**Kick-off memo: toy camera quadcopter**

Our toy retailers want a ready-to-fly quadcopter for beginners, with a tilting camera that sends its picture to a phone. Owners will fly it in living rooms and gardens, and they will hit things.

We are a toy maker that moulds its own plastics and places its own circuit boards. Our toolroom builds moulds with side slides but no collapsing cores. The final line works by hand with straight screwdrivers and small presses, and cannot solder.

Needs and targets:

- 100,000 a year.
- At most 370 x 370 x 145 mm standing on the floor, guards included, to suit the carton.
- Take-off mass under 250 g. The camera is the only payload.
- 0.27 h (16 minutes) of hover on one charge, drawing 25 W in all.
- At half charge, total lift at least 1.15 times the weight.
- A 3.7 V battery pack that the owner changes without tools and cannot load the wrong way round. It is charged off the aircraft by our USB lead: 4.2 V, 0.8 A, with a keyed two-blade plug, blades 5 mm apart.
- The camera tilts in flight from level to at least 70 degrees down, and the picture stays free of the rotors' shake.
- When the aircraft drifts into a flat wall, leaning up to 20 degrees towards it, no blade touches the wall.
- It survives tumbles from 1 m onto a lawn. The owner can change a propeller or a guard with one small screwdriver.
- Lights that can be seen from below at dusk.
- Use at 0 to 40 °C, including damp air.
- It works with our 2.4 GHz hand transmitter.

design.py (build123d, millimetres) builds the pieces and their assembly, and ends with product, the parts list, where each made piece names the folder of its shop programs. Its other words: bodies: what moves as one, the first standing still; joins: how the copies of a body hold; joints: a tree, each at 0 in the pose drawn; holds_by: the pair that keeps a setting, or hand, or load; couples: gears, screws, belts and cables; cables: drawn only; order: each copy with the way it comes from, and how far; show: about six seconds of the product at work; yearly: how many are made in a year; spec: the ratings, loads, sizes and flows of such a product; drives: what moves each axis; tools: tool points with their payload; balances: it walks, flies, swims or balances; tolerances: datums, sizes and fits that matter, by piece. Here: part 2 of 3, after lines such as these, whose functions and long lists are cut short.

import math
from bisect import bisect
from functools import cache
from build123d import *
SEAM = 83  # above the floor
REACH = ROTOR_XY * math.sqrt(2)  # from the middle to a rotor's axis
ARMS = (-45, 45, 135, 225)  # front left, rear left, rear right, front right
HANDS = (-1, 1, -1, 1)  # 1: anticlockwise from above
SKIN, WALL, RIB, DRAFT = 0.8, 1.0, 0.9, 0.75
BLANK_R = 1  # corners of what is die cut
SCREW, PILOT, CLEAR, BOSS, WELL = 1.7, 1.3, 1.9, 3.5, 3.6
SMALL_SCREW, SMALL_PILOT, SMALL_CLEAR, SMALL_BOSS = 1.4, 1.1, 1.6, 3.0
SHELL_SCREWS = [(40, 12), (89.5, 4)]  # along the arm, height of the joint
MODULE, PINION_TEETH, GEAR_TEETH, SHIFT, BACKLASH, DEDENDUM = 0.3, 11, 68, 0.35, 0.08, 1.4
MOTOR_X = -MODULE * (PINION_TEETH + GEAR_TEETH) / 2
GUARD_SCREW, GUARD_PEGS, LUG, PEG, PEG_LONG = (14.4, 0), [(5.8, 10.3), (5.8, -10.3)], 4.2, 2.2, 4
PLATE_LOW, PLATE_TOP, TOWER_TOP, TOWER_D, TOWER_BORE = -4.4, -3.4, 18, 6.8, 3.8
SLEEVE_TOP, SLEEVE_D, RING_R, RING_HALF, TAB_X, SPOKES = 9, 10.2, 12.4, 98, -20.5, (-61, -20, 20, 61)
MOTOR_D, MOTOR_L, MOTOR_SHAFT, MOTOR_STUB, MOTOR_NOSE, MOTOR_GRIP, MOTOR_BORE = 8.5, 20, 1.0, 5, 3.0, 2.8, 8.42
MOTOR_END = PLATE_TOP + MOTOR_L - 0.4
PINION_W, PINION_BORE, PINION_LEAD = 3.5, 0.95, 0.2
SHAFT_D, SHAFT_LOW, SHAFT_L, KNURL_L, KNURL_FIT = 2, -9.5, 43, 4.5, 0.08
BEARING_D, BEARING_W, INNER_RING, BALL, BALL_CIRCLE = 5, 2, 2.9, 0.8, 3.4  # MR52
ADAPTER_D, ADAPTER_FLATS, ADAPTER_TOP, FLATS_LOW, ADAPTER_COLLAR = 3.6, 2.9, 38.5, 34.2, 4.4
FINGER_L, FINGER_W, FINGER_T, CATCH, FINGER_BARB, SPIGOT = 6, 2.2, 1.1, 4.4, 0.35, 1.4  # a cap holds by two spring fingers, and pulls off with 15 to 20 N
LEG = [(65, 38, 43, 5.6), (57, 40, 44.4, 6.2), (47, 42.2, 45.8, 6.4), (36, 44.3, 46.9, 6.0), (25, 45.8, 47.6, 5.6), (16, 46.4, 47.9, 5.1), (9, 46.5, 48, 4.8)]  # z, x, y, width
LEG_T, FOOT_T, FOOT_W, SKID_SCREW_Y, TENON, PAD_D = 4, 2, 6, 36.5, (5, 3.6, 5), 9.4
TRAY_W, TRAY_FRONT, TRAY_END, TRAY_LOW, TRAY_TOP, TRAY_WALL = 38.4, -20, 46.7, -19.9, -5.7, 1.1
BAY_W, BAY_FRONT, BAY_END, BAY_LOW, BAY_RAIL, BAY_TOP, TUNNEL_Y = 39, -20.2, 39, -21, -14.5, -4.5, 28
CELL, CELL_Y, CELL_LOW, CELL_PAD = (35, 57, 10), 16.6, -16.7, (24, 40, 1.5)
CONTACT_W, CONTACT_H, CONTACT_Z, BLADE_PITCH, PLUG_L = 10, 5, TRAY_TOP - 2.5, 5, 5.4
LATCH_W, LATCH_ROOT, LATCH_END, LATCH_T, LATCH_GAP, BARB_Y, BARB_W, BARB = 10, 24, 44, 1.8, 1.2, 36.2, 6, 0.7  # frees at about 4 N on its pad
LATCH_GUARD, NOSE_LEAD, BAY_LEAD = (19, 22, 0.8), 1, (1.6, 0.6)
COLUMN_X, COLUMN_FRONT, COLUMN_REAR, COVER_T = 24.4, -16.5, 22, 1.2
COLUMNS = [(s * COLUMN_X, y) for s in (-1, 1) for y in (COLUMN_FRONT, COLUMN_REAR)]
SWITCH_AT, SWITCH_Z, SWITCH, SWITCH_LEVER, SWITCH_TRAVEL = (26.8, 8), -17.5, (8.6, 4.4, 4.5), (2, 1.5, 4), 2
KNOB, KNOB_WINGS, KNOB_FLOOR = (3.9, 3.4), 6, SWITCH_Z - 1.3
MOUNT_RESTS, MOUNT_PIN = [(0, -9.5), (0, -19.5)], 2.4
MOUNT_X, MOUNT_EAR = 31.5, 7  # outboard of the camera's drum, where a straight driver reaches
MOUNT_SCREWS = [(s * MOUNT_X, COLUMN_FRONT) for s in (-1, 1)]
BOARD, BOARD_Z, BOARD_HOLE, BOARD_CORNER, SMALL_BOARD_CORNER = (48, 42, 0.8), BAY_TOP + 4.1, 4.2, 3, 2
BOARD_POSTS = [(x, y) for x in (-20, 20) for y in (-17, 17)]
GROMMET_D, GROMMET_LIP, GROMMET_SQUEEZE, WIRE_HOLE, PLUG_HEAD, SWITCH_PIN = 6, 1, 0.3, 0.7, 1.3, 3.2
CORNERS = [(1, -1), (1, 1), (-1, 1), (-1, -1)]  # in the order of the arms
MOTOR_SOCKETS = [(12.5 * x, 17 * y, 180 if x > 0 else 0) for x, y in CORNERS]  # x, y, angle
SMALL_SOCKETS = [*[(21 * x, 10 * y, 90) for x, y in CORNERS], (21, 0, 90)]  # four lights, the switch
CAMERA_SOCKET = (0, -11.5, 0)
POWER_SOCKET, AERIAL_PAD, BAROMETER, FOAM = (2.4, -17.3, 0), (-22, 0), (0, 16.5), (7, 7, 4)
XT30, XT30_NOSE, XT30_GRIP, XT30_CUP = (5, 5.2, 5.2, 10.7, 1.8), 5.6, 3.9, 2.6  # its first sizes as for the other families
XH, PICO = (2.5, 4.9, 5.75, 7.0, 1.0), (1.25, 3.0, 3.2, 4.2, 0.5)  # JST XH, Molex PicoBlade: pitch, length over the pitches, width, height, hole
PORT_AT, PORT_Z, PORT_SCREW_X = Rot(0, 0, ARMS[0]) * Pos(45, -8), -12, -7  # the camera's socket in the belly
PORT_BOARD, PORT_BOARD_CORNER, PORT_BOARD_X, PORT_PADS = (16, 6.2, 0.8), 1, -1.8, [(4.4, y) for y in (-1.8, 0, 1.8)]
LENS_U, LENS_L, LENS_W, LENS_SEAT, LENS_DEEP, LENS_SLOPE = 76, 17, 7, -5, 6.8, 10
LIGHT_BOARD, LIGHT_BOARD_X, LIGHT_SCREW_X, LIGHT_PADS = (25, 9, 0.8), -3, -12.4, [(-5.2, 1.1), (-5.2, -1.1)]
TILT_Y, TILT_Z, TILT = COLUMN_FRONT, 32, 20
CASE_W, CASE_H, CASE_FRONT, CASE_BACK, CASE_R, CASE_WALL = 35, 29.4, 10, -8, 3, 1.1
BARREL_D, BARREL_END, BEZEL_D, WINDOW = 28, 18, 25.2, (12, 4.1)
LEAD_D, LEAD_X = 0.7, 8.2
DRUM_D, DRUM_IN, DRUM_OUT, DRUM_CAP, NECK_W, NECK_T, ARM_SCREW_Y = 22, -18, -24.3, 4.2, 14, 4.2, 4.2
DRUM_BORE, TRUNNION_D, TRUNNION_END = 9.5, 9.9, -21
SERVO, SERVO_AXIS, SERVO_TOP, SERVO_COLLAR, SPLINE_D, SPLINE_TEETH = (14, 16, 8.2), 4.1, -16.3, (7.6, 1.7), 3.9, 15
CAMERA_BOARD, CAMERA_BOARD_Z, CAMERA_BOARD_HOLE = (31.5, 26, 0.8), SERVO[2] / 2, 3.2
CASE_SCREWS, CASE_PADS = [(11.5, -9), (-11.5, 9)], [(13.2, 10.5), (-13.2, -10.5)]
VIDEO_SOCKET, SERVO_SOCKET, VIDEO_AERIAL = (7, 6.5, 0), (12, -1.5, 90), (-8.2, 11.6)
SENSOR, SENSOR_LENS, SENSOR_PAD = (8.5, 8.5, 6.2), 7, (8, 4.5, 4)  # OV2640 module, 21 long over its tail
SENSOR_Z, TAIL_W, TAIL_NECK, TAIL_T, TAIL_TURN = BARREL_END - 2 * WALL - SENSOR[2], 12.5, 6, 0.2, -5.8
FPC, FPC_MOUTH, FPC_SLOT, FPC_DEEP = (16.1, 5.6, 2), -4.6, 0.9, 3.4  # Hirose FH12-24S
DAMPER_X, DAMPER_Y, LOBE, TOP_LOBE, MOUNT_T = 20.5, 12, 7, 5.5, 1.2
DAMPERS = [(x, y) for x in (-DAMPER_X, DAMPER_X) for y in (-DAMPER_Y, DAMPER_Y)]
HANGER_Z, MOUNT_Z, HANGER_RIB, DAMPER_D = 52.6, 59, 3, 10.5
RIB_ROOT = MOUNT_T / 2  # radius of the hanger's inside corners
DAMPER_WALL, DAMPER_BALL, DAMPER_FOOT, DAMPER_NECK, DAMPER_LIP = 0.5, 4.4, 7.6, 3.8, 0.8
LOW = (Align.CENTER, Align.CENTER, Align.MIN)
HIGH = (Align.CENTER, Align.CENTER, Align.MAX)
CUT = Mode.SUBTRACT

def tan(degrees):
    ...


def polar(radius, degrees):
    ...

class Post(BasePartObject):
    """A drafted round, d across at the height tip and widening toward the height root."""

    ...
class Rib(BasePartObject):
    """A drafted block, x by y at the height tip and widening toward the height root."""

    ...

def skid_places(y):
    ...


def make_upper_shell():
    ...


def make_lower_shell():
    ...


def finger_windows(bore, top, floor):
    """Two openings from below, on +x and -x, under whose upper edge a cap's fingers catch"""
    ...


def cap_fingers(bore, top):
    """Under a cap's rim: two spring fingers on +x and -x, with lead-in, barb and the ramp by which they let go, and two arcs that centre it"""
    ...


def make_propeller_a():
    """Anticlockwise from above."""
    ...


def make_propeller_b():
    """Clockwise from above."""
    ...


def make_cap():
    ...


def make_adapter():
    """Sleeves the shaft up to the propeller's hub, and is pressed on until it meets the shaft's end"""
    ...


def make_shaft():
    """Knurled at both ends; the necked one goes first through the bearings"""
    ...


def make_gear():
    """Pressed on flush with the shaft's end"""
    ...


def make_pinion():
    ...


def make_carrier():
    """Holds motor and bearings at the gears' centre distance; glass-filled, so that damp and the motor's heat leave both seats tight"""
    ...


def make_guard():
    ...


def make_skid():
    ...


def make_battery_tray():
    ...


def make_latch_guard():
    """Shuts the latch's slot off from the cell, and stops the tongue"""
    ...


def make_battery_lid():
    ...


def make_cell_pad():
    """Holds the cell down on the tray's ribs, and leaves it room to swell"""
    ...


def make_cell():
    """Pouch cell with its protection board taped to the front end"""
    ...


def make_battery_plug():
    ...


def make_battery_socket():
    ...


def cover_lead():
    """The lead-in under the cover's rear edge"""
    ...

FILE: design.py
def make_bay_cover():
    """Roof of the battery bay; carries the flight board and traps socket and switch"""
    top, front = BAY_TOP + COVER_T, BAY_FRONT - 2.6
    with BuildPart() as cover:
        with BuildSketch(Plane.XY.offset(BAY_TOP)):
            with Locations((0, (front + TUNNEL_Y) / 2)):
                RectangleRounded(BAY_W + 2.8, TUNNEL_Y - front, 2)
            with Locations((0, COLUMN_FRONT), (0, COLUMN_REAR)):
                SlotCenterToCenter(2 * COLUMN_X, 5.6)
            with Locations((0, (COLUMN_FRONT + COLUMN_REAR) / 2)):
                Rectangle(SWITCH_AT[0] - 0.8, COLUMN_REAR - COLUMN_FRONT, align=(Align.MIN, Align.CENTER))
            with Locations(*BOARD_POSTS):
                Circle(GROMMET_D / 2)
            with Locations(*COLUMNS):
                Circle(CLEAR / 2, mode=CUT)
            with Locations((0, 2)), GridLocations(17, 21, 2, 2):
                RectangleRounded(14, 18, 3, mode=CUT)
        extrude(amount=COVER_T)
        add(cover_lead(), mode=CUT)
        with Locations(*BOARD_POSTS):
            Post(GROMMET_D - 1.4, BOARD_Z - GROMMET_LIP, top, 2)
            Post(SMALL_BOSS - 0.1, BOARD_Z + BOARD[2] + GROMMET_LIP - GROMMET_SQUEEZE, top, 0.55)
            Post(SMALL_PILOT, BAY_TOP, 2, 0, mode=CUT)
        with Locations((SWITCH_AT[0] - 1.55, SWITCH_AT[1])):
            Rib(COVER_T, 6, SWITCH_Z + SWITCH[2], BAY_TOP)
        with Locations((SWITCH_AT[0] - 1.55, (COLUMN_FRONT + COLUMN_REAR) / 2)):  # leads a thumb's push on the switch into the columns
            Rib(COVER_T + 0.12, COLUMN_REAR - COLUMN_FRONT - BOSS - 1, BAY_TOP - 3, BAY_TOP)
        with Locations((0, BAY_FRONT - 1.7)):
            Rib(CONTACT_W - 2, COVER_T, CONTACT_Z + CONTACT_H / 2, BAY_TOP)
    return cover.part


# ---------------------------------------------------------------- electrics

def make_flight_board():
    with BuildPart() as board:
        with BuildSketch():
            RectangleRounded(*BOARD[:2], BOARD_CORNER)
            with Locations(*BOARD_POSTS):
                Circle(BOARD_HOLE / 2, mode=CUT)
            for places, poles, family in ((MOTOR_SOCKETS, 2, XH), (SMALL_SOCKETS, 2, PICO), ([CAMERA_SOCKET], 3, PICO), ([POWER_SOCKET], 2, XT30)):
                with Locations(*[Pos(x, y) * Rot(0, 0, angle) for x, y, angle in places]), GridLocations(family[0], 0, poles, 1):
                    Circle(family[4] / 2, mode=CUT)
            with Locations(AERIAL_PAD):
                Circle(WIRE_HOLE / 2, mode=CUT)
        extrude(amount=BOARD[2])
    return board.part


def make_light_board():
    with BuildPart() as board:
        with BuildSketch():
            with Locations((LIGHT_BOARD_X, 0)):
                RectangleRounded(*LIGHT_BOARD[:2], SMALL_BOARD_CORNER)
            with Locations((LIGHT_SCREW_X, 0)):
                Circle(SMALL_CLEAR / 2, mode=CUT)
            with Locations(*LIGHT_PADS):
                Circle(WIRE_HOLE / 2, mode=CUT)
        extrude(amount=LIGHT_BOARD[2])
    return board.part


def make_port_board():
    """Carries the camera's socket in the belly"""
    with BuildPart() as board:
        with BuildSketch():
            with Locations((PORT_BOARD_X, 0)):
                RectangleRounded(*PORT_BOARD[:2], PORT_BOARD_CORNER)
            with Locations((PORT_SCREW_X, 0)):
                Circle(SMALL_CLEAR / 2, mode=CUT)
            with GridLocations(PICO[0], 0, 3, 1):
                Circle(PICO[4] / 2, mode=CUT)
            with Locations(*PORT_PADS):
                Circle(PICO[4] / 2, mode=CUT)
        extrude(amount=PORT_BOARD[2])
    return board.part


def make_camera_board():
    with BuildPart() as board:
        with BuildSketch():
            RectangleRounded(*CAMERA_BOARD[:2], SMALL_BOARD_CORNER)
            with Locations(*CASE_SCREWS):
                Circle(CAMERA_BOARD_HOLE / 2, mode=CUT)
            with Locations(*[Pos(x, y) * Rot(0, 0, angle) for x, y, angle in (VIDEO_SOCKET, SERVO_SOCKET)]), GridLocations(PICO[0], 0, 3, 1):
                Circle(PICO[4] / 2, mode=CUT)
            with Locations(VIDEO_AERIAL):
                Circle(WIRE_HOLE / 2, mode=CUT)
        extrude(amount=CAMERA_BOARD[2])
    return board.part


def make_socket(poles, family):
    """Keyed wire-to-board header"""
    pitch, extra, width, height, hole = family
    length = (poles - 1) * pitch + extra
    with BuildPart() as socket:
        Box(length, width, height, align=LOW)
        with Locations((0, 0, 1)):
            Box(length - 1, width - 1, height, align=LOW, mode=CUT)
            with Locations((0, width / 2, 0.5)):
                Box(1.2, 1.2, height, align=LOW, mode=CUT)
        with Locations((0, 0, -2.2)), GridLocations(pitch, 0, poles, 1):
            Cylinder(hole / 2 - 0.08, height + 1, align=LOW)
    return socket.part


def make_plug(poles, family):
    """Crimp housing that mates with the header"""
    pitch, extra, width, height, hole = family
    length = (poles - 1) * pitch + extra
    with BuildPart() as plug:
        with Locations((0, 0, 1)):
            Box(length - 1, width - 1, height - 1, align=LOW)
            with Locations((0, width / 2 - 0.3, 0.7)):
                Box(1, 0.6, height - 1.7, align=LOW)
        with Locations((0, 0, height)):
            Box(length, width, PLUG_HEAD, align=LOW)
        with GridLocations(pitch, 0, poles, 1):
            Cylinder(hole / 2 - 0.08, height - 0.8, align=LOW, mode=CUT)
    return plug.part


def xt30_outline(shrink):
    """Round at the minus pole and square at the plus pole, which keys it."""
    pitch, extra, width = XT30[:3]
    with BuildSketch() as outline:
        SlotOverall(pitch + extra - 2 * shrink, width - 2 * shrink)
        Rectangle((pitch + extra) / 2 - shrink, width - 2 * shrink, align=(Align.MAX, Align.CENTER))
    return outline.sketch


def make_power_socket():
    """XT30 header"""
    pitch, _, _, height, hole = XT30
    with BuildPart() as socket:
        extrude(xt30_outline(0), amount=height)
        extrude(Pos(0, 0, height - XT30_NOSE) * xt30_outline(0.6), amount=XT30_NOSE, mode=CUT)
        with GridLocations(pitch, 0, 2, 1):
            Post(hole - 0.2, -2.2, 0, 0)
            Post(2, height - 0.6, height - XT30_NOSE, 0)
    return socket.part


def make_power_plug():
    """XT30 plug, with its two solder cups"""
    pitch, _, _, height, _ = XT30
    with BuildPart() as plug:
        extrude(Pos(0, 0, height - XT30_NOSE) * xt30_outline(0.6), amount=XT30_NOSE)
        extrude(Pos(0, 0, height) * xt30_outline(0), amount=XT30_GRIP)
        with GridLocations(pitch, 0, 2, 1):
            Post(XT30_CUP, height + XT30_GRIP + XT30_CUP, height + XT30_GRIP, 0)
            Post(2, height - XT30_NOSE, height, 0, mode=CUT)
    return plug.part


def make_grommet():
    with BuildPart() as grommet:
        Cylinder(GROMMET_D / 2, BOARD[2] + 2 * GROMMET_LIP, align=LOW)
        fillet(grommet.edges().filter_by(GeomType.CIRCLE), 0.3)
        with BuildSketch(Plane.XY.offset(GROMMET_LIP)):
            Circle(GROMMET_D)
            Circle(BOARD_HOLE / 2, mode=CUT)
        extrude(amount=BOARD[2], mode=CUT)
        Hole(SMALL_BOSS / 2)
    return grommet.part


def flat_blank(size):
    with BuildPart() as blank:
        with BuildSketch():
            RectangleRounded(*size[:2], BLANK_R)
        extrude(amount=size[2])
    return blank.part


def make_foam():
    """Keeps rotor wash off the barometer"""
    return flat_blank(FOAM)


def lens_form(wall):
    with BuildPart() as form:
        Rib(LENS_L - 0.3 - 2 * wall, LENS_W - 0.3 - 2 * wall, -15, LENS_SEAT + wall, radius=LENS_W / 2 - 0.4 - wall)
        split(bisect_by=Plane(Pos(0, 0, LENS_SEAT - LENS_DEEP + wall) * Rot(0, -LENS_SLOPE, 0)))
        fillet(form.faces().sort_by(Axis.Z)[0].edges(), 2 - wall)
    return form.part


def make_lens():
    """Window of an arm's light"""
    with BuildPart() as lens:
        add(lens_form(0))
        Rib(LENS_L + 2, LENS_W + 2, LENS_SEAT + WALL, LENS_SEAT, 2, LENS_W / 2 + 0.6)
        add(lens_form(1.1), mode=CUT)
    return lens.part


def make_switch_body():
    length, width, height = SWITCH
    with BuildPart() as body:
        Box(length - 0.4, width - 0.4, height, align=LOW)
        with Locations((0, 0, 0.8)):
            Box(length, width, height - 0.8, align=LOW)
        with Locations((0, 0, height)):
            Box(SWITCH_LEVER[0] + SWITCH_TRAVEL + 0.2, SWITCH_LEVER[1] + 0.2, 2, mode=CUT)
        with GridLocations(SWITCH_TRAVEL, 0, 3, 1):
            Box(0.6, 0.4, SWITCH_PIN, align=HIGH)
        with Locations((0, 0, -1)), GridLocations(length - 0.4, 0, 2, 1):
            Box(0.3, 1.1, 4)
    return body.part


def make_switch_lever():
    with BuildPart() as lever:
        with Locations((-SWITCH_TRAVEL / 2, 0, SWITCH[2] - 0.95)):
            Box(*SWITCH_LEVER[:2], SWITCH_LEVER[2] + 0.95, align=LOW)
    return lever.part


def make_switch_cap():
    """Pushed on the lever; its wings keep it captive behind the belly"""
    low, tip = SWITCH[2] + 0.15, SWITCH[2] + SWITCH_LEVER[2]
    with BuildPart() as cap:
        Rib(*KNOB, tip + 1.2, low, 0.55, 0.4)
        Rib(KNOB[0] + 0.12, KNOB_WINGS, low + WALL, low, radius=0.5)
        with Locations((0, 0, tip + 1.5)), GridLocations(1.5, 0, 2, 1):
            Cylinder(0.5, 5, rotation=(90, 0, 0), mode=CUT)
        Rib(SWITCH_LEVER[0] - 0.04, SWITCH_LEVER[1] - 0.04, tip, low, 0, mode=CUT)
    return cap.part


def make_motor_can():
    with BuildPart() as can:
        Cylinder(MOTOR_D / 2, MOTOR_L, align=HIGH)
        fillet(can.edges().group_by(Axis.Z)[-1], 0.4)
        Cylinder(MOTOR_NOSE / 2, 0.5, align=LOW)
        with Locations((0, 0, -MOTOR_L)):
            Cylinder(MOTOR_D / 2 - 0.5, 0.8, mode=CUT)
        with Locations((0, 0, 0.5)):
            Hole(MOTOR_SHAFT / 2 + 0.03, MOTOR_L - 1.5)
    return can.part


def make_motor_shaft():
    with BuildPart() as shaft:
        with Locations((0, 0, MOTOR_STUB)):
            Cylinder(MOTOR_SHAFT / 2, MOTOR_STUB + MOTOR_L - 3, align=HIGH)
        chamfer(shaft.edges().group_by(Axis.Z)[-1], 0.1)
    return shaft.part


def make_outer_ring():
    with BuildPart() as ring:
        Cylinder(BEARING_D / 2, BEARING_W, align=LOW)
        chamfer(ring.edges().filter_by(GeomType.CIRCLE), 0.1)
        with Locations((0, 0, 0), (0, 0, BEARING_W)):
            Cylinder(BEARING_D / 2 - 0.45, 0.4, mode=CUT)
        Hole(INNER_RING / 2 + 0.03)
        with Locations((0, 0, BEARING_W / 2)):  # the row of balls
            Torus(BALL_CIRCLE / 2, BALL / 2)
    return ring.part


def make_inner_ring():
    with BuildPart() as ring:
        Cylinder(INNER_RING / 2, BEARING_W, align=LOW)
        Hole(SHAFT_D / 2)
        with Locations((0, 0, BEARING_W / 2)):
            Torus(BALL_CIRCLE / 2, BALL / 2 + 0.03, mode=CUT)
    return ring.part


def make_screw(d, length, washer=0, pointed=True):
    """Pan head with a cross recess."""
    with BuildPart() as screw:
        Cylinder(0.95 * d, 0.83 * d, align=LOW)
        fillet(screw.edges().group_by(Axis.Z)[-1], 0.35 * d)
        if washer:
            Cylinder(washer / 2, 0.4, align=LOW)
        Cylinder(d / 2, length, align=HIGH)
        chamfer(screw.edges().group_by(Axis.Z)[0], *((0.8 * d, 0.4 * d) if pointed else (0.1 * d, 0.1 * d)), reference=screw.faces().filter_by(GeomType.CYLINDER).sort_by(Axis.Z)[0])
        with Locations((0, 0, 0.83 * d)), PolarLocations(0, 2, 0, 180):
            Box(1.1 * d, 0.25 * d, d, mode=CUT)
    return screw.part


# ---------------------------------------------------------------- camera

def case_form(end, wall):
    """One half of the camera's case, from the joint to the front or the back."""
    taper = 2 * abs(end) * tan(1)
    with BuildPart() as form:
        Rib(CASE_W - taper - 2 * wall, CASE_H - taper - 2 * wall, end - math.copysign(wall, end), 0, 1, CASE_R - wall)
        fillet(form.edges().group_by(Axis.Z)[-1 if end > 0 else 0], 0.6 if wall else 1.2 if end > 0 else 1.6)
    return form.part


def trunnion(side, d, start):
    with BuildPart() as half:
        with BuildSketch(Plane.YZ.offset(start)):
            Circle(d / 2)
        extrude(amount=TRUNNION_END - start)
        split(bisect_by=Plane.XY, keep=Keep.TOP if side > 0 else Keep.BOTTOM)
    return half.part


def camera_openings():
    """The window on top, and the notch in which the halves pinch the three leads."""
    with BuildPart() as openings:
        with Locations((0, CASE_H / 2)):
            Rib(WINDOW[0], 4, WINDOW[1], 0, 2)
        with Locations((LEAD_X, CASE_H / 2)):
            Rib(3 * LEAD_D + 0.2, 4, LEAD_D - 0.1, 0, 2)
    return openings.part


def make_camera_front():
    seat = CAMERA_BOARD_Z + CAMERA_BOARD[2]
    with BuildPart() as front:
        add(case_form(CASE_FRONT, 0))
        Post(BARREL_D - 0.4, BARREL_END, CASE_FRONT - 2, 1)
        fillet(front.edges().group_by(Axis.Z)[-1], 0.6)
        add(trunnion(1, TRUNNION_D, 0.5 - CASE_W / 2))
        add([case_form(CASE_FRONT, CASE_WALL), trunnion(1, SERVO_COLLAR[0] + 0.1, SERVO_TOP + 1), camera_openings()], mode=CUT)
        Post(BEZEL_D - 0.8, BARREL_END - WALL, BARREL_END, 5, mode=CUT)
        with Locations(*CASE_SCREWS):
            Post(SMALL_BOSS + 0.9, seat, CASE_FRONT - 0.5)
            Post(SMALL_BOSS - 0.05, 0, seat)
            Post(SMALL_PILOT, 6, 0, 0, mode=CUT)
        with Locations(*CASE_PADS):
            Post(1.6, seat, CASE_FRONT - 0.5)
        Post(BARREL_D - 0.4 - 2 * WALL, BARREL_END - WALL, seat, 1, mode=CUT)
    return front.part


def case_holes():
    """Screw wells and cooling slots of the camera's back"""
    with BuildPart() as holes:
        with Locations(*CASE_SCREWS):
            Post(SMALL_BOSS - 0.1, -WALL, CASE_BACK - 1, 0.55)
            Post(SMALL_CLEAR, 0, -2, 0)
        with Locations((6.5, 0)), GridLocations(2.8, 0, 4, 1):
            Rib(1.3, 9, CASE_BACK + CASE_WALL, CASE_BACK - 1, 2, 0.6)
    return holes.part


def make_camera_back():
    floor, (long, wide, thick) = CASE_BACK + 0.5, SERVO
    with BuildPart() as cradle:  # holds the servo
        with Locations((SERVO_TOP + 2.2, SERVO_AXIS - wide / 2 + 0.2), (SERVO_TOP + long - 3, SERVO_AXIS - wide / 2 + 0.2)):
            Rib(CASE_WALL, wide + 4.4, -0.5, floor)
        with Locations((SERVO_TOP + long / 2, SERVO_AXIS - wide / 2)):
            Rib(2 * long, wide + 0.04, -thick / 2, 0, mode=CUT)
        with Locations((SERVO_TOP + long + 0.65, -2)):
            Rib(CASE_WALL, 7, -0.5, floor)
    with BuildPart() as back:
        add(case_form(CASE_BACK, 0))
        add(trunnion(-1, TRUNNION_D, 0.5 - CASE_W / 2))
        add([case_form(CASE_BACK, CASE_WALL), trunnion(-1, SERVO_COLLAR[0] + 0.1, SERVO_TOP + 1)], mode=CUT)
        add(cradle.part)
        with Locations(*CASE_SCREWS):
            Post(SMALL_BOSS + 1.9, 1, floor, 0.55)
            Post(SMALL_BOSS + 0.05, 0, 1, 3, mode=CUT)
        with Locations(CASE_PADS[0]):
            Post(1.8, CAMERA_BOARD_Z, floor)
        add(case_holes(), mode=CUT)
    return back.part


def make_bezel():
    low = BARREL_END - 2 * WALL
    with BuildPart() as bezel:
        Post(BEZEL_D + 0.25, low + WALL, low, 2)
        with BuildSketch(Plane.XY.offset(low + WALL)):
            Circle(BEZEL_D / 2 - 0.6)
            with Locations((0, -4.5)):
                Rectangle(BEZEL_D, BEZEL_D, align=(Align.CENTER, Align.MIN), mode=CUT)
            Circle(4.4)
        extrude(amount=0.5)
        Post(3.2, low, BARREL_END, 30, mode=CUT)
        Post(SENSOR_LENS + 2.3, low - 1.5, low, 2)  # centres the lens
        Post(SENSOR_LENS + 0.1, low, low - 1.5, mode=CUT)
        Post(SENSOR_LENS + 0.1, low - 1, low - 1.5, 30, mode=CUT)
    return bezel.part


def make_camera_module():
    """Image sensor in its lens holder. Its tail turns once, and ends in the socket beneath it"""
    drop = SENSOR_Z + TAIL_T / 2 - (CAMERA_BOARD_Z + CAMERA_BOARD[2] + FPC_SLOT)
    low = TAIL_T / 2 - drop
    with BuildPart() as module:
        Box(*SENSOR[:2], 2.4, align=LOW)
        Cylinder(4, SENSOR[2] - 2.2, align=LOW)
        Cylinder(SENSOR_LENS / 2, SENSOR[2], align=LOW)
        with Locations((0, 0, SENSOR[2])):
            Cylinder(1.4, 0.8, mode=CUT)
        with BuildSketch(Plane.YZ):
            with Locations((TAIL_TURN, low + drop / 2)):
                Circle((drop + TAIL_T) / 2)
                Circle((drop - TAIL_T) / 2, mode=CUT)
                Rectangle(drop, 2 * drop, align=(Align.MIN, Align.CENTER), mode=CUT)
            with Locations((TAIL_TURN, 0)):
                Rectangle(-TAIL_TURN, TAIL_T, align=(Align.MIN, Align.MIN))
        extrude(amount=TAIL_NECK / 2, both=True)
        with Locations((0, TAIL_TURN, low)):
            Box(TAIL_W, FPC_MOUTH + FPC_DEEP - TAIL_TURN, TAIL_T, align=(Align.CENTER, Align.MIN, Align.CENTER))
    return module.part


def make_sensor_socket():
    """Flip-lock socket of the tail; its mouth is y = 0"""
    with BuildPart() as socket:
        Box(*FPC, align=(Align.CENTER, Align.MIN, Align.MIN))
        with Locations((0, 0, FPC_SLOT)):
            Box(TAIL_W + 0.07, 2 * FPC_DEEP, TAIL_T, mode=CUT)
    return socket.part


def make_sensor_pad():
    """Sticks to the socket, and presses the lens into the bezel"""
    return flat_blank(SENSOR_PAD)


def make_servo_case():
    long, wide, thick = SERVO
    with BuildPart() as case:
        with Locations((SERVO_TOP + long / 2, SERVO_AXIS - wide / 2)):
            Box(*SERVO)
            fillet(case.edges().filter_by(Axis.X), 0.5)
            with Locations((-2.2, 0)):
                Box(1, wide + 2.6, thick - 1)
        with BuildSketch(Plane.YZ.offset(SERVO_TOP)):
            Circle(SERVO_COLLAR[0] / 2)
        extrude(amount=-SERVO_COLLAR[1])
        with BuildSketch(Plane.YZ.offset(SERVO_TOP + 2)):
            Circle(SPLINE_D / 2 + 0.03)
        extrude(amount=-5, mode=CUT)
    return case.part


def spline(play):
    """The servo's 15-tooth spline"""
    step = 360 / SPLINE_TEETH
    with BuildSketch() as outline:
        Polygon(*[polar(SPLINE_D / 2 - depth + play, (k + part) * step) for k in range(SPLINE_TEETH) for part, depth in ((-0.15, 0), (0.15, 0), (0.35, 0.2), (0.65, 0.2))], align=None)
    return outline.sketch


def make_servo_output():
    collar = SERVO_COLLAR[1] - SERVO_TOP
    with BuildPart() as output:
        Post(SPLINE_D, -SERVO_TOP - 1.9, collar + 0.2, 0)
        extrude(Pos(0, 0, collar + 0.2) * spline(0), amount=-TRUNNION_END - collar - 0.2, dir=(0, 0, 1))
        Post(SMALL_SCREW, -TRUNNION_END - 4, -TRUNNION_END, 0, mode=CUT)
    return output.part


def make_camera_arm():
    """The drum that the camera turns in, on its neck; z runs outward along the tilt axis."""
    face, rim, floor, top = -DRUM_IN, -DRUM_OUT, 0.3 - TRUNNION_END, HANGER_Z - TILT_Z
    with BuildPart() as arm:
        Post(DRUM_D - 0.1, rim, face)
        with Locations((0, top - 6.5)):
            Rib(NECK_W, 13 - 0.08, face + NECK_T, face, 0.55)
        Post(2 * DRUM_BORE, face + WALL, rim, 0.55, mode=CUT)
        add(finger_windows(DRUM_BORE, rim, face - 0.5), mode=CUT)
        Post(TRUNNION_D + 2.1, floor + WALL, face + WALL)
        Post(TRUNNION_D + 0.2, floor, face, 0.55, mode=CUT)  # bearing of the trunnion
        Post(TRUNNION_D + 0.2, face + 0.3, face, 35, mode=CUT)
        Post(SPLINE_D + 2.4, face + 0.3, floor)
        extrude(Pos(0, 0, face) * spline(0.01), amount=-TRUNNION_END - face, dir=(0, 0, 1), mode=CUT)
        Post(SMALL_CLEAR, face, rim, 0, mode=CUT)
        with Locations((0, top - 4)):
            Rib(4.4, 5.6, face + WALL, rim, 1, 0.6, mode=CUT)
        add(arm_pilots(), mode=CUT)
    return arm.part


def arm_pilots():
    with BuildPart() as pilots:
        with BuildSketch(Plane.XZ.offset(TILT_Z - HANGER_Z - 1)):
            with Locations((-ARM_SCREW_Y, NECK_T / 2 - DRUM_IN), (ARM_SCREW_Y, NECK_T / 2 - DRUM_IN)):
                Circle(PILOT / 2)
        extrude(amount=7)
    return pilots.part


def make_drum_cap():
    rim = -DRUM_OUT
    with BuildPart() as cap:
        Post(DRUM_D - 1.1, rim + DRUM_CAP, rim)
        fillet(cap.edges().group_by(Axis.Z)[-1], 0.8)
        Post(2 * (DRUM_BORE - 0.05 - FINGER_T) - 0.1, rim + DRUM_CAP - CASE_WALL, rim, mode=CUT)
        add(cap_fingers(DRUM_BORE, rim))
    return cap.part


def lobed_plate(half_x, half_y, lobe, blend, hole):
    with BuildSketch() as plan:
        Rectangle(2 * half_x, 2 * half_y)
        with Locations(*DAMPERS):
            Circle(lobe)
        fillet([v for v in plan.vertices() if abs(abs(v.Y) - half_y) < 0.01 and abs(v.X) < DAMPER_X], blend)
        with Locations(*DAMPERS):
            Circle(hole / 2, mode=CUT)
    return plan.sketch


def make_hanger_plate():
    """Hangs in the dampers and carries the camera's arm."""
    top = MOUNT_T + HANGER_RIB
    with BuildPart() as plate:
        Box(2 * (DAMPER_X + LOBE + 1), 2 * (DAMPER_Y + LOBE + 1), MOUNT_T, align=LOW)
        Rib(2 * DAMPER_X + 9, 1.8, top, MOUNT_T, 1)  # spine, and a cross rib to each pair of lobes
        with PolarLocations(DAMPER_X + 4.6, 2):
            Rib(1.1, 2 * DAMPER_Y - DAMPER_D, top, MOUNT_T, 1)
        with PolarLocations(DAMPER_Y - 0.4, 2, 90):  # the wall between the lobes
            Rib(1.1, 2 * DAMPER_X - DAMPER_D - 3, top, MOUNT_T, 1)
        roots = [e for wire in plate.faces().filter_by(Plane.XY).sort_by(Axis.Z)[1].inner_wires() for e in wire.edges()]
        forks = [e for e in plate.edges() if MOUNT_T + 1 < e.center().Z < top - 1 and abs(e.center().Y) < 1]
        fillet([*roots, *forks], RIB_ROOT)
        extrude(lobed_plate(DAMPER_X + 5.5, DAMPER_Y + 0.3, LOBE, 8, DAMPER_FOOT), amount=top, dir=(0, 0, 1), mode=Mode.INTERSECT)
        with Locations(*[(DRUM_IN - NECK_T / 2, s * ARM_SCREW_Y) for s in (-1, 1)]):
            Hole(CLEAR / 2)
        with BuildSketch():
            with Locations((1, 0)), GridLocations(0, DAMPER_Y, 1, 2):
                RectangleRounded(24, 7, 2.5)
        extrude(amount=MOUNT_T, mode=CUT)
        with PolarLocations(DAMPER_Y + 0.4, 2, 90):  # a rib at the middle of each wall
            Rib(1.6, 1.2, top - 0.2, 0, 1, 0.5)
    return plate.part


def make_mount_plate():
    """Screwed to the belly, with dampers and camera on it."""
    with BuildPart() as plate:
        extrude(lobed_plate(DAMPER_X + 1, DAMPER_Y - 2.5, TOP_LOBE, 4, DAMPER_NECK), amount=MOUNT_T, dir=(0, 0, 1))
        with BuildSketch():
            SlotCenterToCenter(2 * MOUNT_X, MOUNT_EAR)
        extrude(amount=MOUNT_T)
        with Locations((-MOUNT_X, 0), (MOUNT_X, 0)):
            Hole(CLEAR / 2)
        with Locations(*[(x, y - TILT_Y) for x, y in MOUNT_RESTS]):
            Hole(MOUNT_PIN / 2 + 0.12)
        with BuildSketch():
            with GridLocations(19, 0, 2, 1):
                RectangleRounded(13, 10, 3)
        extrude(amount=MOUNT_T, mode=CUT)
    return plate.part

def make_damper():
    """A hollow ball of 30 Shore A: 0.3 N/mm each way, which sets the camera near 40 Hz, half the rotors' speed. Its inside is"""
    high, foot, neck, bore = MOUNT_Z - HANGER_Z, DAMPER_FOOT / 2, DAMPER_NECK / 2, DAMPER_NECK / 2 - 0.8
    top, roof, mouth = high + MOUNT_T, MOUNT_T + DAMPER_BALL, foot - DAMPER_WALL - 0.1
    radius = DAMPER_BALL / 2
    centre = (DAMPER_D / 2 - radius, MOUNT_T + radius)
    start = -math.degrees(math.acos((foot - centre[0]) / radius))
    with BuildPart() as damper:
        with BuildSketch(Plane.XZ):
            with BuildLine():
                outer = CenterArc(centre, radius, start, 90 - start)
                inner = CenterArc(centre, radius - DAMPER_WALL, start, 90 - start)
                Polyline(outer @ 0, (foot, 0), (foot + DAMPER_LIP, 0), (foot + DAMPER_LIP, -0.4), (foot - 0.1, -1.2), (mouth, -1.2), (mouth, (inner @ 0).Y - 0.1), inner @ 0)
                Polyline(outer @ 1, (neck + 0.3, roof), (neck + DAMPER_LIP, high - 0.2), (neck + DAMPER_LIP, high), (neck, high), (neck, top), (neck + DAMPER_LIP, top), (neck + DAMPER_LIP, top + 0.4),
                         (neck - 0.3, top + 1.3), (bore, top + 1.3), (bore, roof - DAMPER_WALL), inner @ 1)
            make_face()
        revolve(axis=Axis.Z)
    return damper.part


# ---------------------------------------------------------------- assembly

FRAME = Pos(0, 0, SEAM)
ARM_AT = [FRAME * Rot(0, 0, angle) for angle in ARMS]
PODS = [arm * Pos(REACH, 0) for arm in ARM_AT]
ROTORS = [pod * Rot(0, 0, 90 - 0.6 * hand) for pod, hand in zip(PODS, HANDS)]
MOTORS = [pod * Pos(MOTOR_X, 0, PLATE_TOP) * Rot(0, 180, 0) for pod in PODS]
BEARINGS = [pod * Pos(0, 0, z) for pod in PODS for z in (PLATE_LOW, TOWER_TOP - BEARING_W)]
CAMERA = Pos(0, TILT_Y, TILT_Z) * Rot(90 + TILT, 0, 0)
DRUM = Plane((0, TILT_Y, TILT_Z), (0, -1, 0), (-1, 0, 0)).location
SWITCH_PLACE = FRAME * Pos(*SWITCH_AT, SWITCH_Z + SWITCH[2]) * Rot(0, 0, 90) * Rot(180, 0, 0)
UPWARD = Rot(180, 0, 0)
ON_BOARD = lambda x, y, angle: FRAME * Pos(x, y, BOARD_Z + BOARD[2]) * Rot(0, 0, angle)
IN_CAMERA = lambda x, y, angle: CAMERA * Pos(x, y, CAMERA_BOARD_Z) * Rot(0, 0, angle) * UPWARD
MOTOR_PLUGS, SMALL_PLUGS = [ON_BOARD(*at) for at in MOTOR_SOCKETS], [ON_BOARD(*at) for at in SMALL_SOCKETS]
PORT = FRAME * PORT_AT * Pos(0, 0, PORT_Z)
POWER_PLUG = ON_BOARD(*POWER_SOCKET)
SENSOR_SEAT = CAMERA * Pos(0, FPC_MOUTH, CAMERA_BOARD_Z + CAMERA_BOARD[2])
CAMERA_PLUGS = [ON_BOARD(*CAMERA_SOCKET), IN_CAMERA(*VIDEO_SOCKET), IN_CAMERA(*SERVO_SOCKET), PORT * UPWARD]

if __name__ == "__main__":
    screw, short_screw, small_screw = make_screw(SCREW, 6), make_screw(SMALL_SCREW, 5), make_screw(SMALL_SCREW, 6)
    board_screw = make_screw(SMALL_SCREW, 5, washer=4.6)
    carrier, can, motor_shaft, pinion, gear, shaft = make_carrier(), make_motor_can(), make_motor_shaft(), make_pinion(), make_gear(), make_shaft()
    outer_ring, inner_ring, adapter, cap, guard, skid = make_outer_ring(), make_inner_ring(), make_adapter(), make_cap(), make_guard(), make_skid()
    propeller_a, propeller_b, lens, light_board, grommet, damper = make_propeller_a(), make_propeller_b(), make_lens(), make_light_board(), make_grommet(), make_damper()
    sockets, plugs = ([make(*kind) for kind in ((2, XH), (2, PICO), (3, PICO))] for make in (make_socket, make_plug))
    assembly = Compound(children=[
        FRAME * make_lower_shell(),  # Lower shell-1
        FRAME * make_upper_shell(),  # Upper shell-1
        *[arm * Pos(u, 0, joint - WALL) * UPWARD * screw for arm in ARM_AT for u, joint in SHELL_SCREWS],  # Shell screw
        *[pod * carrier for pod in PODS],  # Carrier
        *[pod * Pos(TAB_X, 0, WALL) * screw for pod in PODS],  # Carrier screw
        *[motor * can for motor in MOTORS],  # Motor
        *[motor * motor_shaft for motor in MOTORS],  # Motor shaft
        *[motor * Pos(0, 0, MOTOR_STUB - PINION_W) * pinion for motor in MOTORS],  # Pinion
        *[pod * gear for pod in PODS],  # Main gear
        *[pod * Pos(0, 0, SHAFT_LOW) * shaft for pod in PODS],  # Rotor shaft
        *[place * outer_ring for place in BEARINGS],  # Bearing outer ring
        *[place * inner_ring for place in BEARINGS],  # Bearing inner ring
        *[rotor * adapter for rotor in ROTORS],  # Hub adapter
        *[rotor * propeller_a for rotor in ROTORS[1::2]],  # Propeller A
        *[rotor * propeller_b for rotor in ROTORS[::2]],  # Propeller B
        *[rotor * Pos(0, 0, ADAPTER_TOP + WALL) * short_screw for rotor in ROTORS],  # Propeller screw
        *[rotor * Rot(0, 0, 90) * cap for rotor in ROTORS],  # Propeller cap
        *[pod * guard for pod in PODS],  # Guard
        *[pod * Pos(*GUARD_SCREW, -WALL) * UPWARD * small_screw for pod in PODS],  # Guard screw
        *[Rot(0, 0, angle) * skid for angle in (0, 180)],  # Skid
        *[Pos(x, y, LEG[0][0]) * UPWARD * screw for x, y in skid_places(SKID_SCREW_Y)],  # Skid screw
        *[arm * Pos(LENS_U, 0) * lens for arm in ARM_AT],  # Light lens
        *[arm * Pos(LENS_U, 0, LENS_SEAT + WALL + LIGHT_BOARD[2]) * UPWARD * light_board for arm in ARM_AT],  # Light board
        *[arm * Pos(LENS_U + LIGHT_SCREW_X, 0, LENS_SEAT + WALL + LIGHT_BOARD[2]) * short_screw for arm in ARM_AT],  # Light screw
        PORT * make_port_board(),  # Port board-1
        PORT * Pos(PORT_SCREW_X, 0, PORT_BOARD[2]) * make_screw(SMALL_SCREW, 4),  # Port screw-1
        SWITCH_PLACE * make_switch_body(),  # Switch-1
        SWITCH_PLACE * make_switch_lever(),  # Switch lever-1
        SWITCH_PLACE * Pos(-SWITCH_TRAVEL / 2, 0) * make_switch_cap(),  # Switch cap-1
        FRAME * Pos(0, BAY_FRONT - 0.05, CONTACT_Z) * Rot(0, 0, 180) * make_battery_socket(),  # Battery socket-1
        FRAME * make_bay_cover(),  # Bay cover-1
        *[FRAME * Pos(x, y, BAY_TOP + COVER_T) * screw for x, y in COLUMNS],  # Cover screw
        FRAME * Pos(0, 0, BOARD_Z) * make_flight_board(),  # Flight board-1
        *[FRAME * Pos(x, y, BOARD_Z - GROMMET_LIP) * grommet for x, y in BOARD_POSTS],  # Board grommet
        *[FRAME * Pos(x, y, BOARD_Z + BOARD[2] + GROMMET_LIP - GROMMET_SQUEEZE) * board_screw for x, y in BOARD_POSTS],  # Board screw
        ON_BOARD(*BAROMETER, 0) * make_foam(),  # Barometer foam-1
        POWER_PLUG * make_power_socket(),  # Power socket-1
        POWER_PLUG * make_power_plug(),  # Power plug-1
        *[place * sockets[0] for place in MOTOR_PLUGS],  # Motor socket
        *[place * plugs[0] for place in MOTOR_PLUGS],  # Motor plug
        *[place * sockets[1] for place in SMALL_PLUGS],  # Small socket
        *[place * plugs[1] for place in SMALL_PLUGS],  # Small plug
        *[place * sockets[2] for place in CAMERA_PLUGS],  # Camera socket
        *[place * plugs[2] for place in CAMERA_PLUGS],  # Camera plug
        FRAME * make_battery_tray(),  # Battery tray-1
        FRAME * make_battery_lid(),  # Battery lid-1
        FRAME * Pos(0, LATCH_ROOT - 0.65 + LATCH_GUARD[1] / 2, CELL_LOW - LATCH_GUARD[2]) * make_latch_guard(),  # Latch guard-1
        FRAME * Pos(0, CELL_Y, CELL_LOW + CELL[2]) * make_cell(),  # Cell-1
        FRAME * Pos(0, CELL_Y, TRAY_TOP - CELL_PAD[2]) * make_cell_pad(),  # Cell pad-1
        FRAME * Pos(0, TRAY_FRONT, CONTACT_Z) * make_battery_plug(),  # Battery plug-1
        Pos(0, TILT_Y, MOUNT_Z) * make_mount_plate(),  # Mount plate-1
        *[Pos(x, y, MOUNT_Z) * UPWARD * screw for x, y in MOUNT_SCREWS],  # Mount screw
        *[Pos(x, TILT_Y + y, HANGER_Z) * damper for x, y in DAMPERS],  # Damper
        Pos(0, TILT_Y, HANGER_Z) * make_hanger_plate(),  # Hanger plate-1
        *[Pos(DRUM_IN - NECK_T / 2, TILT_Y + s * ARM_SCREW_Y, HANGER_Z + MOUNT_T) * screw for s in (-1, 1)],  # Arm screw
        DRUM * make_camera_arm(),  # Camera arm-1
        DRUM * make_drum_cap(),  # Drum cap-1
        DRUM * make_servo_output(),  # Servo output-1
        DRUM * Pos(0, 0, 0.3 - TRUNNION_END + WALL) * make_screw(SMALL_SCREW, 4, pointed=False),  # Servo screw-1
        CAMERA * make_servo_case(),  # Servo-1
        CAMERA * make_camera_front(),  # Camera front-1
        CAMERA * make_camera_back(),  # Camera back-1
        CAMERA * make_bezel(),  # Bezel-1
        CAMERA * Pos(0, 0, CAMERA_BOARD_Z) * make_camera_board(),  # Camera board-1
        SENSOR_SEAT * make_sensor_socket(),  # Sensor socket-1
        SENSOR_SEAT * Pos(0, FPC[1] - SENSOR_PAD[1] / 2, FPC[2]) * make_sensor_pad(),  # Sensor pad-1
        CAMERA * Pos(0, 0, SENSOR_Z) * make_camera_module(),  # Camera module-1
        *[CAMERA * Pos(x, y, -WALL) * UPWARD * small_screw for x, y in CASE_SCREWS],  # Camera screw
    ])


# ---------------------------------------------------------------- product

def made(folder, material, finish, **more):
    return {"folder": folder, "material": material, "finish": finish, **more}


def bought(name, material, finish, grams, **more):
    return {"bought": name, "material": material, "finish": finish, "grams": grams, **more}


def copies(name, count):
    return [f"{name}-{k + 1}" for k in range(count)]


def spot(place, *at):
    return [round(v, 3) for v in (place * Pos(*at)).position]


def way(place, *direction):
    return [round(b - a, 4) for a, b in zip(place.position, (place * Pos(*direction)).position)]


def lead(d, colour, points, start, end, moving=0):
    """A wire through points, with its direction at both ends; the first few points may ride on the camera."""
    unit = lambda a, b: (Vector(b) - Vector(a)).normalized()
    ways = [start, *([round(v, 3) for v in (unit(a, b) + unit(b, c)).normalized()] for a, b, c in zip(points, points[1:], points[2:])), end]
    return {"d": d, "finish": f"{colour} plastic", "through": [["camera" if k < moving else "frame", list(p), list(w)] for k, (p, w) in enumerate(zip(points, ways))]}


def in_arm(corner, u, v, z):
    """A point of an arm; v counts toward the body's fore-and-aft line."""
    return [round(corner[0] * (u - v) / math.sqrt(2), 3), round(corner[1] * (u + v) / math.sqrt(2), 3), SEAM + z]


def to_plug(place, family, pole, poles, rise):
    """The last two points of a wire: over its contact, and in it."""
    return [spot(place, (pole - (poles - 1) / 2) * family[0], 0, family[3] + PLUG_HEAD + z) for z in (rise, 0)]


UP, DOWN = [0, 0, 1], [0, 0, -1]
MOTOR_U = REACH + MOTOR_X


def motor_lead(k, pole):
    side, corner = pole - 0.5, CORNERS[k]
    run = [(MOTOR_U, 3.4 * side, MOTOR_END), (MOTOR_U - 2.5, 2.1 * side, MOTOR_END + 2.6), (MOTOR_U - 5, 0.9 * side, MOTOR_END), (MOTOR_U - 5.1, 0.9 * side, 11),
           (MOTOR_U - 7.5, 1.5 + side, 6.5), (89.5, 3.8 + side, 4), (77, 4 + side, 3), (62, 4.5 + side, 3), (48, 5 + side, 4), (39, 5.5 + side, 8), (27, 4 + side, 14)]
    colour = (("red", "blue") if HANDS[k] < 0 else ("white", "black"))[pole]
    return lead(0.8, colour, [*(in_arm(corner, *p) for p in run), *to_plug(MOTOR_PLUGS[k], XH, pole, 2, 2)], UP, DOWN)


def light_lead(k, pole):
    (x, y), side, corner = LIGHT_PADS[pole], pole - 0.5, CORNERS[k]
    top = LENS_SEAT + WALL + LIGHT_BOARD[2]
    start = [spot(ARM_AT[k], LENS_U + x, -y, top), spot(ARM_AT[k], LENS_U + x - 2.5, -y, top + 3.2)]
    run = [(60, -3 + side, 0.8), (48, -5 + side, 2), (39, -6 + side, 5), (28, -7.5 + side, 10)]
    return lead(0.6, ("red", "black")[pole], [*start, *(in_arm(corner, *p) for p in run), *to_plug(SMALL_PLUGS[k], PICO, pole, 2, 1.5)], UP, DOWN)


def switch_lead(pole):
    x, y = SWITCH_AT[0], SWITCH_AT[1] + pole * SWITCH_TRAVEL
    run = [(x, y, SWITCH_Z + SWITCH[2] + SWITCH_PIN), (x + 0.3, y - 0.5, -3), (x - 0.3, y - 3, 6), (x - 2.8, y / 2 - 2.5, 9.8)]
    return lead(0.6, "white", [*(spot(FRAME, *p) for p in run), *to_plug(SMALL_PLUGS[4], PICO, pole, 2, 1.2)], UP, DOWN)


BATTERY_LOOP = [(-9.5, -1, 7), (-8.5, -1, 12), (-2, 1, 15.5)]  # x and y from the blade socket, height; lets the XT30 plug lift clear of its header


def battery_leads(pole):
    """From the blade socket to the XT30 plug, with slack to pull it; and within the pack, from the cell to its plug."""
    side, top = 2 * pole - 1, CONTACT_Z + CONTACT_H / 2
    colour, x, back = ("red", "black")[pole], side * BLADE_PITCH / 2, BAY_FRONT - 6.3
    cup = spot(POWER_PLUG, side * XT30[0] / 2, -XT30_CUP / 2, XT30[3] + XT30_GRIP + XT30_CUP / 2)
    feed = [*(spot(FRAME, *p) for p in ((x, back, top), *((x + dx, back + dy, z) for dx, dy, z in BATTERY_LOOP))), cup]
    tail = [(side * 10.5, CELL_Y - CELL[1] / 2 - 0.8, CELL_LOW + 3.6), (side * CONTACT_W / 2, TRAY_FRONT + 4.6, CONTACT_Z + 0.8)]
    return [lead(1.6, colour, feed, UP, [0, 1, 0]), lead(1.4, colour, [spot(FRAME, *p) for p in tail], UP, [-side, 0, 0])]


LEAD_COLOURS = ("red", "black", "yellow")
LEAD_LOOPS = [[(10, -28, 48.6), (20, -35, 50), (28.5, -36.5, 56.5)], [(11.5, -29.5, 47.5), (25, -36.5, 44), (32.5, -37, 53)], [(12.5, -31.5, 46), (26, -39.5, 39), (35.5, -38, 50)]]


def camera_lead(pole):
    """Leaves the camera by the notch on top, hangs in a loop with slack for the whole tilt, and plugs into the belly."""
    side = pole - 1
    x, y = VIDEO_SOCKET[:2]
    plug = spot(CAMERA_PLUGS[1], side * PICO[0], 0, PICO[3] + PLUG_HEAD)
    inside = [spot(CAMERA, x + side * PICO[0], y + 2.2, -3.6), spot(CAMERA, (x + LEAD_X) / 2 + side, y + 4.6, -1.4),
              *(spot(CAMERA, LEAD_X + side * LEAD_D, CASE_H / 2 + out, LEAD_D / 2 - 0.05) for out in (-1.3, 0.3))]
    points = [plug, *inside, *LEAD_LOOPS[pole], *to_plug(CAMERA_PLUGS[3], PICO, pole, 3, 2.5)]
    return lead(LEAD_D, LEAD_COLOURS[pole], points, way(CAMERA, 0, 0, -1), UP, moving=1 + len(inside))


def port_lead(pole):
    side = pole - 1
    start = [spot(PORT, *PORT_PADS[pole], PORT_BOARD[2] + z) for z in (0, 3)]
    run = [(24 + side, -38 + side, 81), (16 + side, -29, 91), (10 + 0.7 * side, -20, 96), (7 + side, -12.5 - 0.5 * side, 96.5)]
    return lead(LEAD_D, LEAD_COLOURS[pole], [*start, *run, *to_plug(CAMERA_PLUGS[0], PICO, pole, 3, 1.5)], UP, DOWN)


def servo_lead(pole):
    """Pinned like the camera's leads (plus, ground, signal), so that the two plugs do no harm in each other's socket."""
    side = pole - 1
    plug = to_plug(CAMERA_PLUGS[2], PICO, pole, 3, 0.6)
    run = [spot(CAMERA, SERVO_TOP + SERVO[0], -9 + 0.6 * side, -2), spot(CAMERA, 3, -7.5 + 0.7 * side, -3.6), spot(CAMERA, 9, -3 + side, -4.8), *plug]
    return lead(0.5, ("red", "brown", "orange")[pole], run, [1, 0, 0], way(CAMERA, 0, 0, 1), moving=len(run))


def aerials():
    """Quarter-wave wires for 2.4 GHz."""
    x, y = AERIAL_PAD
    radio = [spot(FRAME, *p) for p in ((x, y, BOARD_Z + BOARD[2]), (x - 2, y + 1.5, 4.5), (x - 6.5, y + 9, 5), (x - 11.5, y + 24, 3))]
    x, y = VIDEO_AERIAL
    video = [spot(CAMERA, *p) for p in ((x, y, CAMERA_BOARD_Z), (x + 2.2, y, 1.9), (x + 7, y + 0.2, -3), (x + 12, y + 0.6, -5.6), (x + 23, y + 0.8, -5.8))]
    return [lead(0.6, "black", radio, UP, [-0.3, 0.95, 0]), lead(0.6, "grey", video, way(CAMERA, 0, 0, -1), [1, 0, 0], moving=len(video))]


def put(names, side=UP, travel=30):
    return {"put": [names] if isinstance(names, str) else names, "from": side, "travel": travel}


def drive_steps(k):
    n, bearing = k + 1, lambda j: [f"Bearing outer ring-{j}", f"Bearing inner ring-{j}"]
    return [{"group": f"drive {n}", "steps": [
        {"put": [f"Carrier-{n}"]}, put(bearing(2 * k + 1), DOWN, 6), put(bearing(2 * k + 2), UP, 6),
        {"group": f"spindle {n}", "steps": [{"put": [f"Rotor shaft-{n}"]}, put(f"Main gear-{n}", DOWN, 8)]}, put(f"@spindle {n}", DOWN, 36),
        put(f"Hub adapter-{n}", UP, 12),
        {"group": f"motor {n}", "steps": [{"put": [f"Motor-{n}", f"Motor shaft-{n}"]}, put(f"Pinion-{n}", DOWN, 6)]}, put(f"@motor {n}", UP, 25)]},
        put(f"@drive {n}")]


def drive_joins(k):
    n = k + 1
    return [[f"Motor-{n}", f"Carrier-{n}", "press"], [f"Pinion-{n}", f"Motor shaft-{n}", "press"], [f"Main gear-{n}", f"Rotor shaft-{n}", "press"],
            [f"Hub adapter-{n}", f"Rotor shaft-{n}", "press"], [f"Carrier-{n}", "Upper shell-1", "snap"],
            [f"Propeller cap-{n}", PROPELLERS[k], "snap"],  # a ramp, not a square barb, so that it pulls off to reach the screw
            *([f"Bearing outer ring-{2 * k + j}", f"Carrier-{n}", "press"] for j in (1, 2))]


STATIONS = ["front left", "rear left", "rear right", "front right"]
PROPELLERS = ["Propeller B-1", "Propeller A-1", "Propeller B-2", "Propeller A-2"]
CONNECTORS = [("Power", 1), ("Motor", 4), ("Small", 5), ("Camera", 4)]
CAMERA_SOCKET_BOARDS = {"Camera socket-2": "Camera board-1", "Camera socket-3": "Camera board-1", "Camera socket-4": "Port board-1"}
RATIO = GEAR_TEETH / PINION_TEETH
BLACK, SHELL_GREY, SILVER = "#2b2b2d plastic", "#353537 plastic", "#b4b6ba paint"
MOTOR_NAME, BEARING_NAME = "coreless motor 8.5 x 20, shaft 1, 3.7 V, 55000 rpm", "ball bearing MR52, 2 x 5 x 2"
SERVO_NAME, SWITCH_NAME = "hobby servo sub-micro 2 g, plastic gears, 3.7 to 5 V, 0.022 N m", "slide switch SPDT, 8.6 x 4.4, 2 mm travel, lever 4"
LENS_WAY, BACK_WAY, LEFT = way(CAMERA, 0, 0, 1), way(CAMERA, 0, 0, -1), [-1, 0, 0]
spin = lambda degrees, slow=(): {f"{name} rotor": hand * degrees * (0.7 if k in slow else 1) for k, (name, hand) in enumerate(zip(STATIONS, HANDS))}

product = {
    "name": "Toy camera quadcopter with geared rotors and a tilting camera",
    "yearly": 100000,
    "pieces": {
        "Upper shell": made("upper_shell", "PP", SHELL_GREY),
        "Lower shell": made("lower_shell", "PP", SHELL_GREY),
        "Carrier": made("carrier", "PA6-GF30", "#3c3c3e plastic"),
        "Pinion": made("pinion", "PA6", "#e6dcc0 plastic"),
        "Main gear": made("main_gear", "acetal (POM)", "white plastic"),
        "Rotor shaft": made("rotor_shaft", "stainless steel 420", "stainless steel"),
        "Hub adapter": made("hub_adapter", "acetal (POM)", "white plastic"),
        "Propeller A": made("propeller_a", "PP", SHELL_GREY),
        "Propeller B": made("propeller_b", "PP", SHELL_GREY),
        "Propeller cap": made("propeller_cap", "ABS", "chrome"),
        "Guard": made("guard", "PP", BLACK),
        "Skid": made("skid", "PP", BLACK),
        "Light lens": made("light_lens", "PC", "clear"),
        "Light board": made("light_board", "FR4", "white plastic"),
        "Port board": made("port_board", "FR4", "#1c6e3c plastic"),
        "Switch cap": made("switch_cap", "ABS", BLACK),
        "Bay cover": made("bay_cover", "ABS", SHELL_GREY),
        "Flight board": made("flight_board", "FR4", "#1c6e3c plastic"),
        "Board grommet": made("board_grommet", "silicone", "#d8d8d0 rubber"),
        "Barometer foam": made("barometer_foam", "foam", "black foam"),
        "Battery tray": made("battery_tray", "ABS", SHELL_GREY),
        "Battery lid": made("battery_lid", "ABS", SHELL_GREY),
        "Latch guard": made("latch_guard", "ABS", BLACK),
        "Cell pad": made("cell_pad", "foam", "black foam"),
        "Sensor pad": made("sensor_pad", "foam", "black foam"),
        "Mount plate": made("mount_plate", "ABS", BLACK),
        "Hanger plate": made("hanger_plate", "ABS", BLACK),
        "Damper": made("damper", "silicone", "black rubber"),
        "Camera arm": made("camera_arm", "ABS", SILVER),
        "Drum cap": made("drum_cap", "ABS", SILVER),
        "Camera front": made("camera_front", "ABS", SILVER),
        "Camera back": made("camera_back", "ABS", SILVER),
        "Bezel": made("bezel", "ABS", BLACK),
        "Camera board": made("camera_board", "FR4", "#1c6e3c plastic"),
        "Motor": bought(MOTOR_NAME, "steel, nickel plated", "nickel", 5.47),  # two for each direction, ordered with long leads and a plug
        "Motor shaft": bought(MOTOR_NAME, "stainless steel", "steel", 0.18),
        "Bearing outer ring": bought(BEARING_NAME, "bearing steel", "steel", 0.11),
        "Bearing inner ring": bought(BEARING_NAME, "bearing steel", "steel", 0.04),
        "Servo": bought(SERVO_NAME, "ABS", "black plastic", 2.0),
        "Servo output": bought(SERVO_NAME, "acetal", "white plastic", 0.1, threads=[{"male": False, "d": SMALL_SCREW, "pitch": 0.3, "from": [0, 0, -TRUNNION_END], "to": [0, 0, -TRUNNION_END - 4]}]),
        "Servo screw": bought("pan head screw M1.4 x 4, cross recess", "steel", "zinc steel", 0.08, threads=[{"male": True, "d": SMALL_SCREW, "pitch": 0.3, "from": [0, 0, 0], "to": [0, 0, -4]}]),
        "Camera module": bought("camera module OV2640, 2 MP, with lens and 24-way tail, 21 long", "plastic and glass", "black plastic", 1.0),
        "Sensor socket": bought("flat cable socket FH12-24S, 0.5 mm, flip lock", "LCP and phosphor bronze", "#e6dcc0 plastic", 0.28),
        "Cell": bought("lithium polymer pouch cell 103557, 3.7 V, 2200 mAh, 15 A, with protection board and thermistor", "foil pouch, lithium polymer", "silver foil", 41),
        "Battery plug": bought("two-blade battery plug, keyed, 15 A", "PA6 and brass", "black plastic", 0.5),
        "Battery socket": bought("two-blade battery socket, keyed, 15 A", "PA6 and brass", "black plastic", 0.7),
        "Switch": bought(SWITCH_NAME, "zinc steel", "zinc steel", 0.37),
        "Switch lever": bought(SWITCH_NAME, "pom", "black plastic", 0.04),
        "Power socket": bought("header XT30, 2 poles, keyed, 15 A", "PA6 and brass", "yellow plastic", 0.9),
        "Power plug": bought("plug XT30, 2 poles, keyed, 15 A", "PA6 and brass", "yellow plastic", 0.8),
        "Motor socket": bought("header XH 2.5 mm, 2 poles, 3 A", "PA6 and brass", "white plastic", 0.23),
        "Motor plug": bought("plug XH 2.5 mm, 2 poles, 3 A", "PA6 and brass", "#e6dcc0 plastic", 0.2),
        "Small socket": bought("header 1.25 mm, 2 poles, 1 A", "PA6 and brass", "white plastic", 0.05),
        "Small plug": bought("plug 1.25 mm, 2 poles, 1 A", "PA6 and brass", "#e6dcc0 plastic", 0.04),
        "Camera socket": bought("header 1.25 mm, 3 poles, 1 A", "PA6 and brass", "white plastic", 0.07),
        "Camera plug": bought("plug 1.25 mm, 3 poles, 1 A", "PA6 and brass", "#e6dcc0 plastic", 0.05),
        "Board screw": bought("washer-head tapping screw 1.4 x 5", "steel", "zinc steel", 0.12, threads=[{"male": True, "d": SMALL_SCREW, "pitch": -0.63, "from": [0, 0, 0], "to": [0, 0, -5]}]),
        "Port screw": {"bought": "TAPPING 1.4x4"},
        **{f"{name} screw": {"bought": "TAPPING 1.4x5"} for name in ("Light", "Propeller")},
        **{f"{name} screw": {"bought": "TAPPING 1.4x6"} for name in ("Guard", "Camera")},
        **{f"{name} screw": {"bought": "TAPPING 1.7x6"} for name in ("Shell", "Carrier", "Skid", "Cover", "Mount", "Arm")},
    },
    "bodies": {
        "frame": ["Lower shell-1", "Upper shell-1"],
        **{f"{name} rotor": [PROPELLERS[k], *(f"{piece}-{k + 1}" for piece in ("Main gear", "Rotor shaft", "Hub adapter", "Propeller screw", "Propeller cap")),
                             f"Bearing inner ring-{2 * k + 1}", f"Bearing inner ring-{2 * k + 2}"] for k, name in enumerate(STATIONS)},
        **{f"{name} motor": [f"Motor shaft-{k + 1}", f"Pinion-{k + 1}"] for k, name in enumerate(STATIONS)},
        "camera": ["Camera front-1", "Camera back-1", "Bezel-1", "Camera board-1", "Sensor socket-1", "Sensor pad-1", "Camera module-1", "Servo-1", *copies("Camera screw", 2),
                   "Camera socket-2", "Camera socket-3", "Camera plug-2", "Camera plug-3"],
        "switch": ["Switch lever-1", "Switch cap-1"],
    },
    "joins": [
        *(join for k in range(4) for join in drive_joins(k)),
        *([socket, CAMERA_SOCKET_BOARDS.get(socket, "Flight board-1"), "solder"] for kind, n in CONNECTORS for socket in copies(f"{kind} socket", n)),
        # a plug is held by its contacts' springs and a friction lock, and pulls out by hand
        *([plug, plug.replace("plug", "socket"), "press"] for kind, n in CONNECTORS for plug in copies(f"{kind} plug", n)),
        ["Barometer foam-1", "Flight board-1", "glue"], ["Switch cap-1", "Switch lever-1", "press"],
        ["Cell-1", "Latch guard-1", "glue"], ["Cell pad-1", "Battery lid-1", "glue"],  # thin tape on one face
        ["Battery lid-1", "Battery tray-1", "glue"],  # solvent cement on rim and lip
        ["Drum cap-1", "Camera arm-1", "snap"],  # a ramp, not a square barb, so that it pulls off to reach the screw
        ["Battery tray-1", "Lower shell-1", "snap"], ["Bezel-1", "Camera front-1", "glue"],
        ["Sensor socket-1", "Camera board-1", "solder"], ["Sensor pad-1", "Sensor socket-1", "glue"], ["Camera module-1", "Sensor pad-1", "glue"],
    ],
    "joints": [
        *({"name": f"{name} rotor", "type": "hinge", "on": "frame", "moves": f"{name} rotor", "at": spot(pod, 0, 0, TOWER_TOP), "axis": UP} for name, pod in zip(STATIONS, PODS)),
        *({"name": f"{name} motor", "type": "hinge", "on": "frame", "moves": f"{name} motor", "at": spot(motor, 0, 0, 0), "axis": UP} for name, motor in zip(STATIONS, MOTORS)),
        {"name": "camera tilt", "type": "hinge", "on": "frame", "moves": "camera", "at": [DRUM_IN, TILT_Y, TILT_Z], "axis": [1, 0, 0], "range": [-TILT, 80 - TILT]},
        {"name": "power", "type": "slide", "on": "frame", "moves": "switch", "at": spot(SWITCH_PLACE, 0, 0, SWITCH[2]), "axis": [0, 1, 0], "range": [0, SWITCH_TRAVEL],
         "holds_by": ["Switch lever-1", "Switch-1"]},
    ],
    "couples": [{"follows": f"{name} motor", "drive": f"{name} rotor", "ratio": -RATIO, "between": [f"Pinion-{k + 1}", f"Main gear-{k + 1}"]} for k, name in enumerate(STATIONS)],
    # Motor: 0.64 mN m an ampere, 0.32 ohm, 0.17 A idle. A rotor gives 0.50 N in hover at 5,050 rpm, 6.4 mN m and 1.95 A; 0.78 N on a fresh cell at 6,300 rpm, 10 mN m and 3 A;
    # and 0.67 N at half charge. Rated: at the motor's usual 2.2 A. In hover a motor takes 2.7 V, so the four draw 21 W, and 25 W with camera, lights and losses.
    "drives": [
        *({"joint": f"{name} rotor", "by": [f"Motor-{k + 1}", f"Motor shaft-{k + 1}"], "rated": 0.007, "peak": 0.01, "speed": 37800, "brake": False} for k, name in enumerate(STATIONS)),
        {"joint": "camera tilt", "by": ["Servo-1", "Servo output-1"], "rated": 0.008, "peak": 0.022, "speed": 60, "brake": False},
    ],
    "tools": [{"on": "Camera module-1", "at": spot(CAMERA, 0, 0, BARREL_END), "payload_kg": 0}],
    "balances": True,
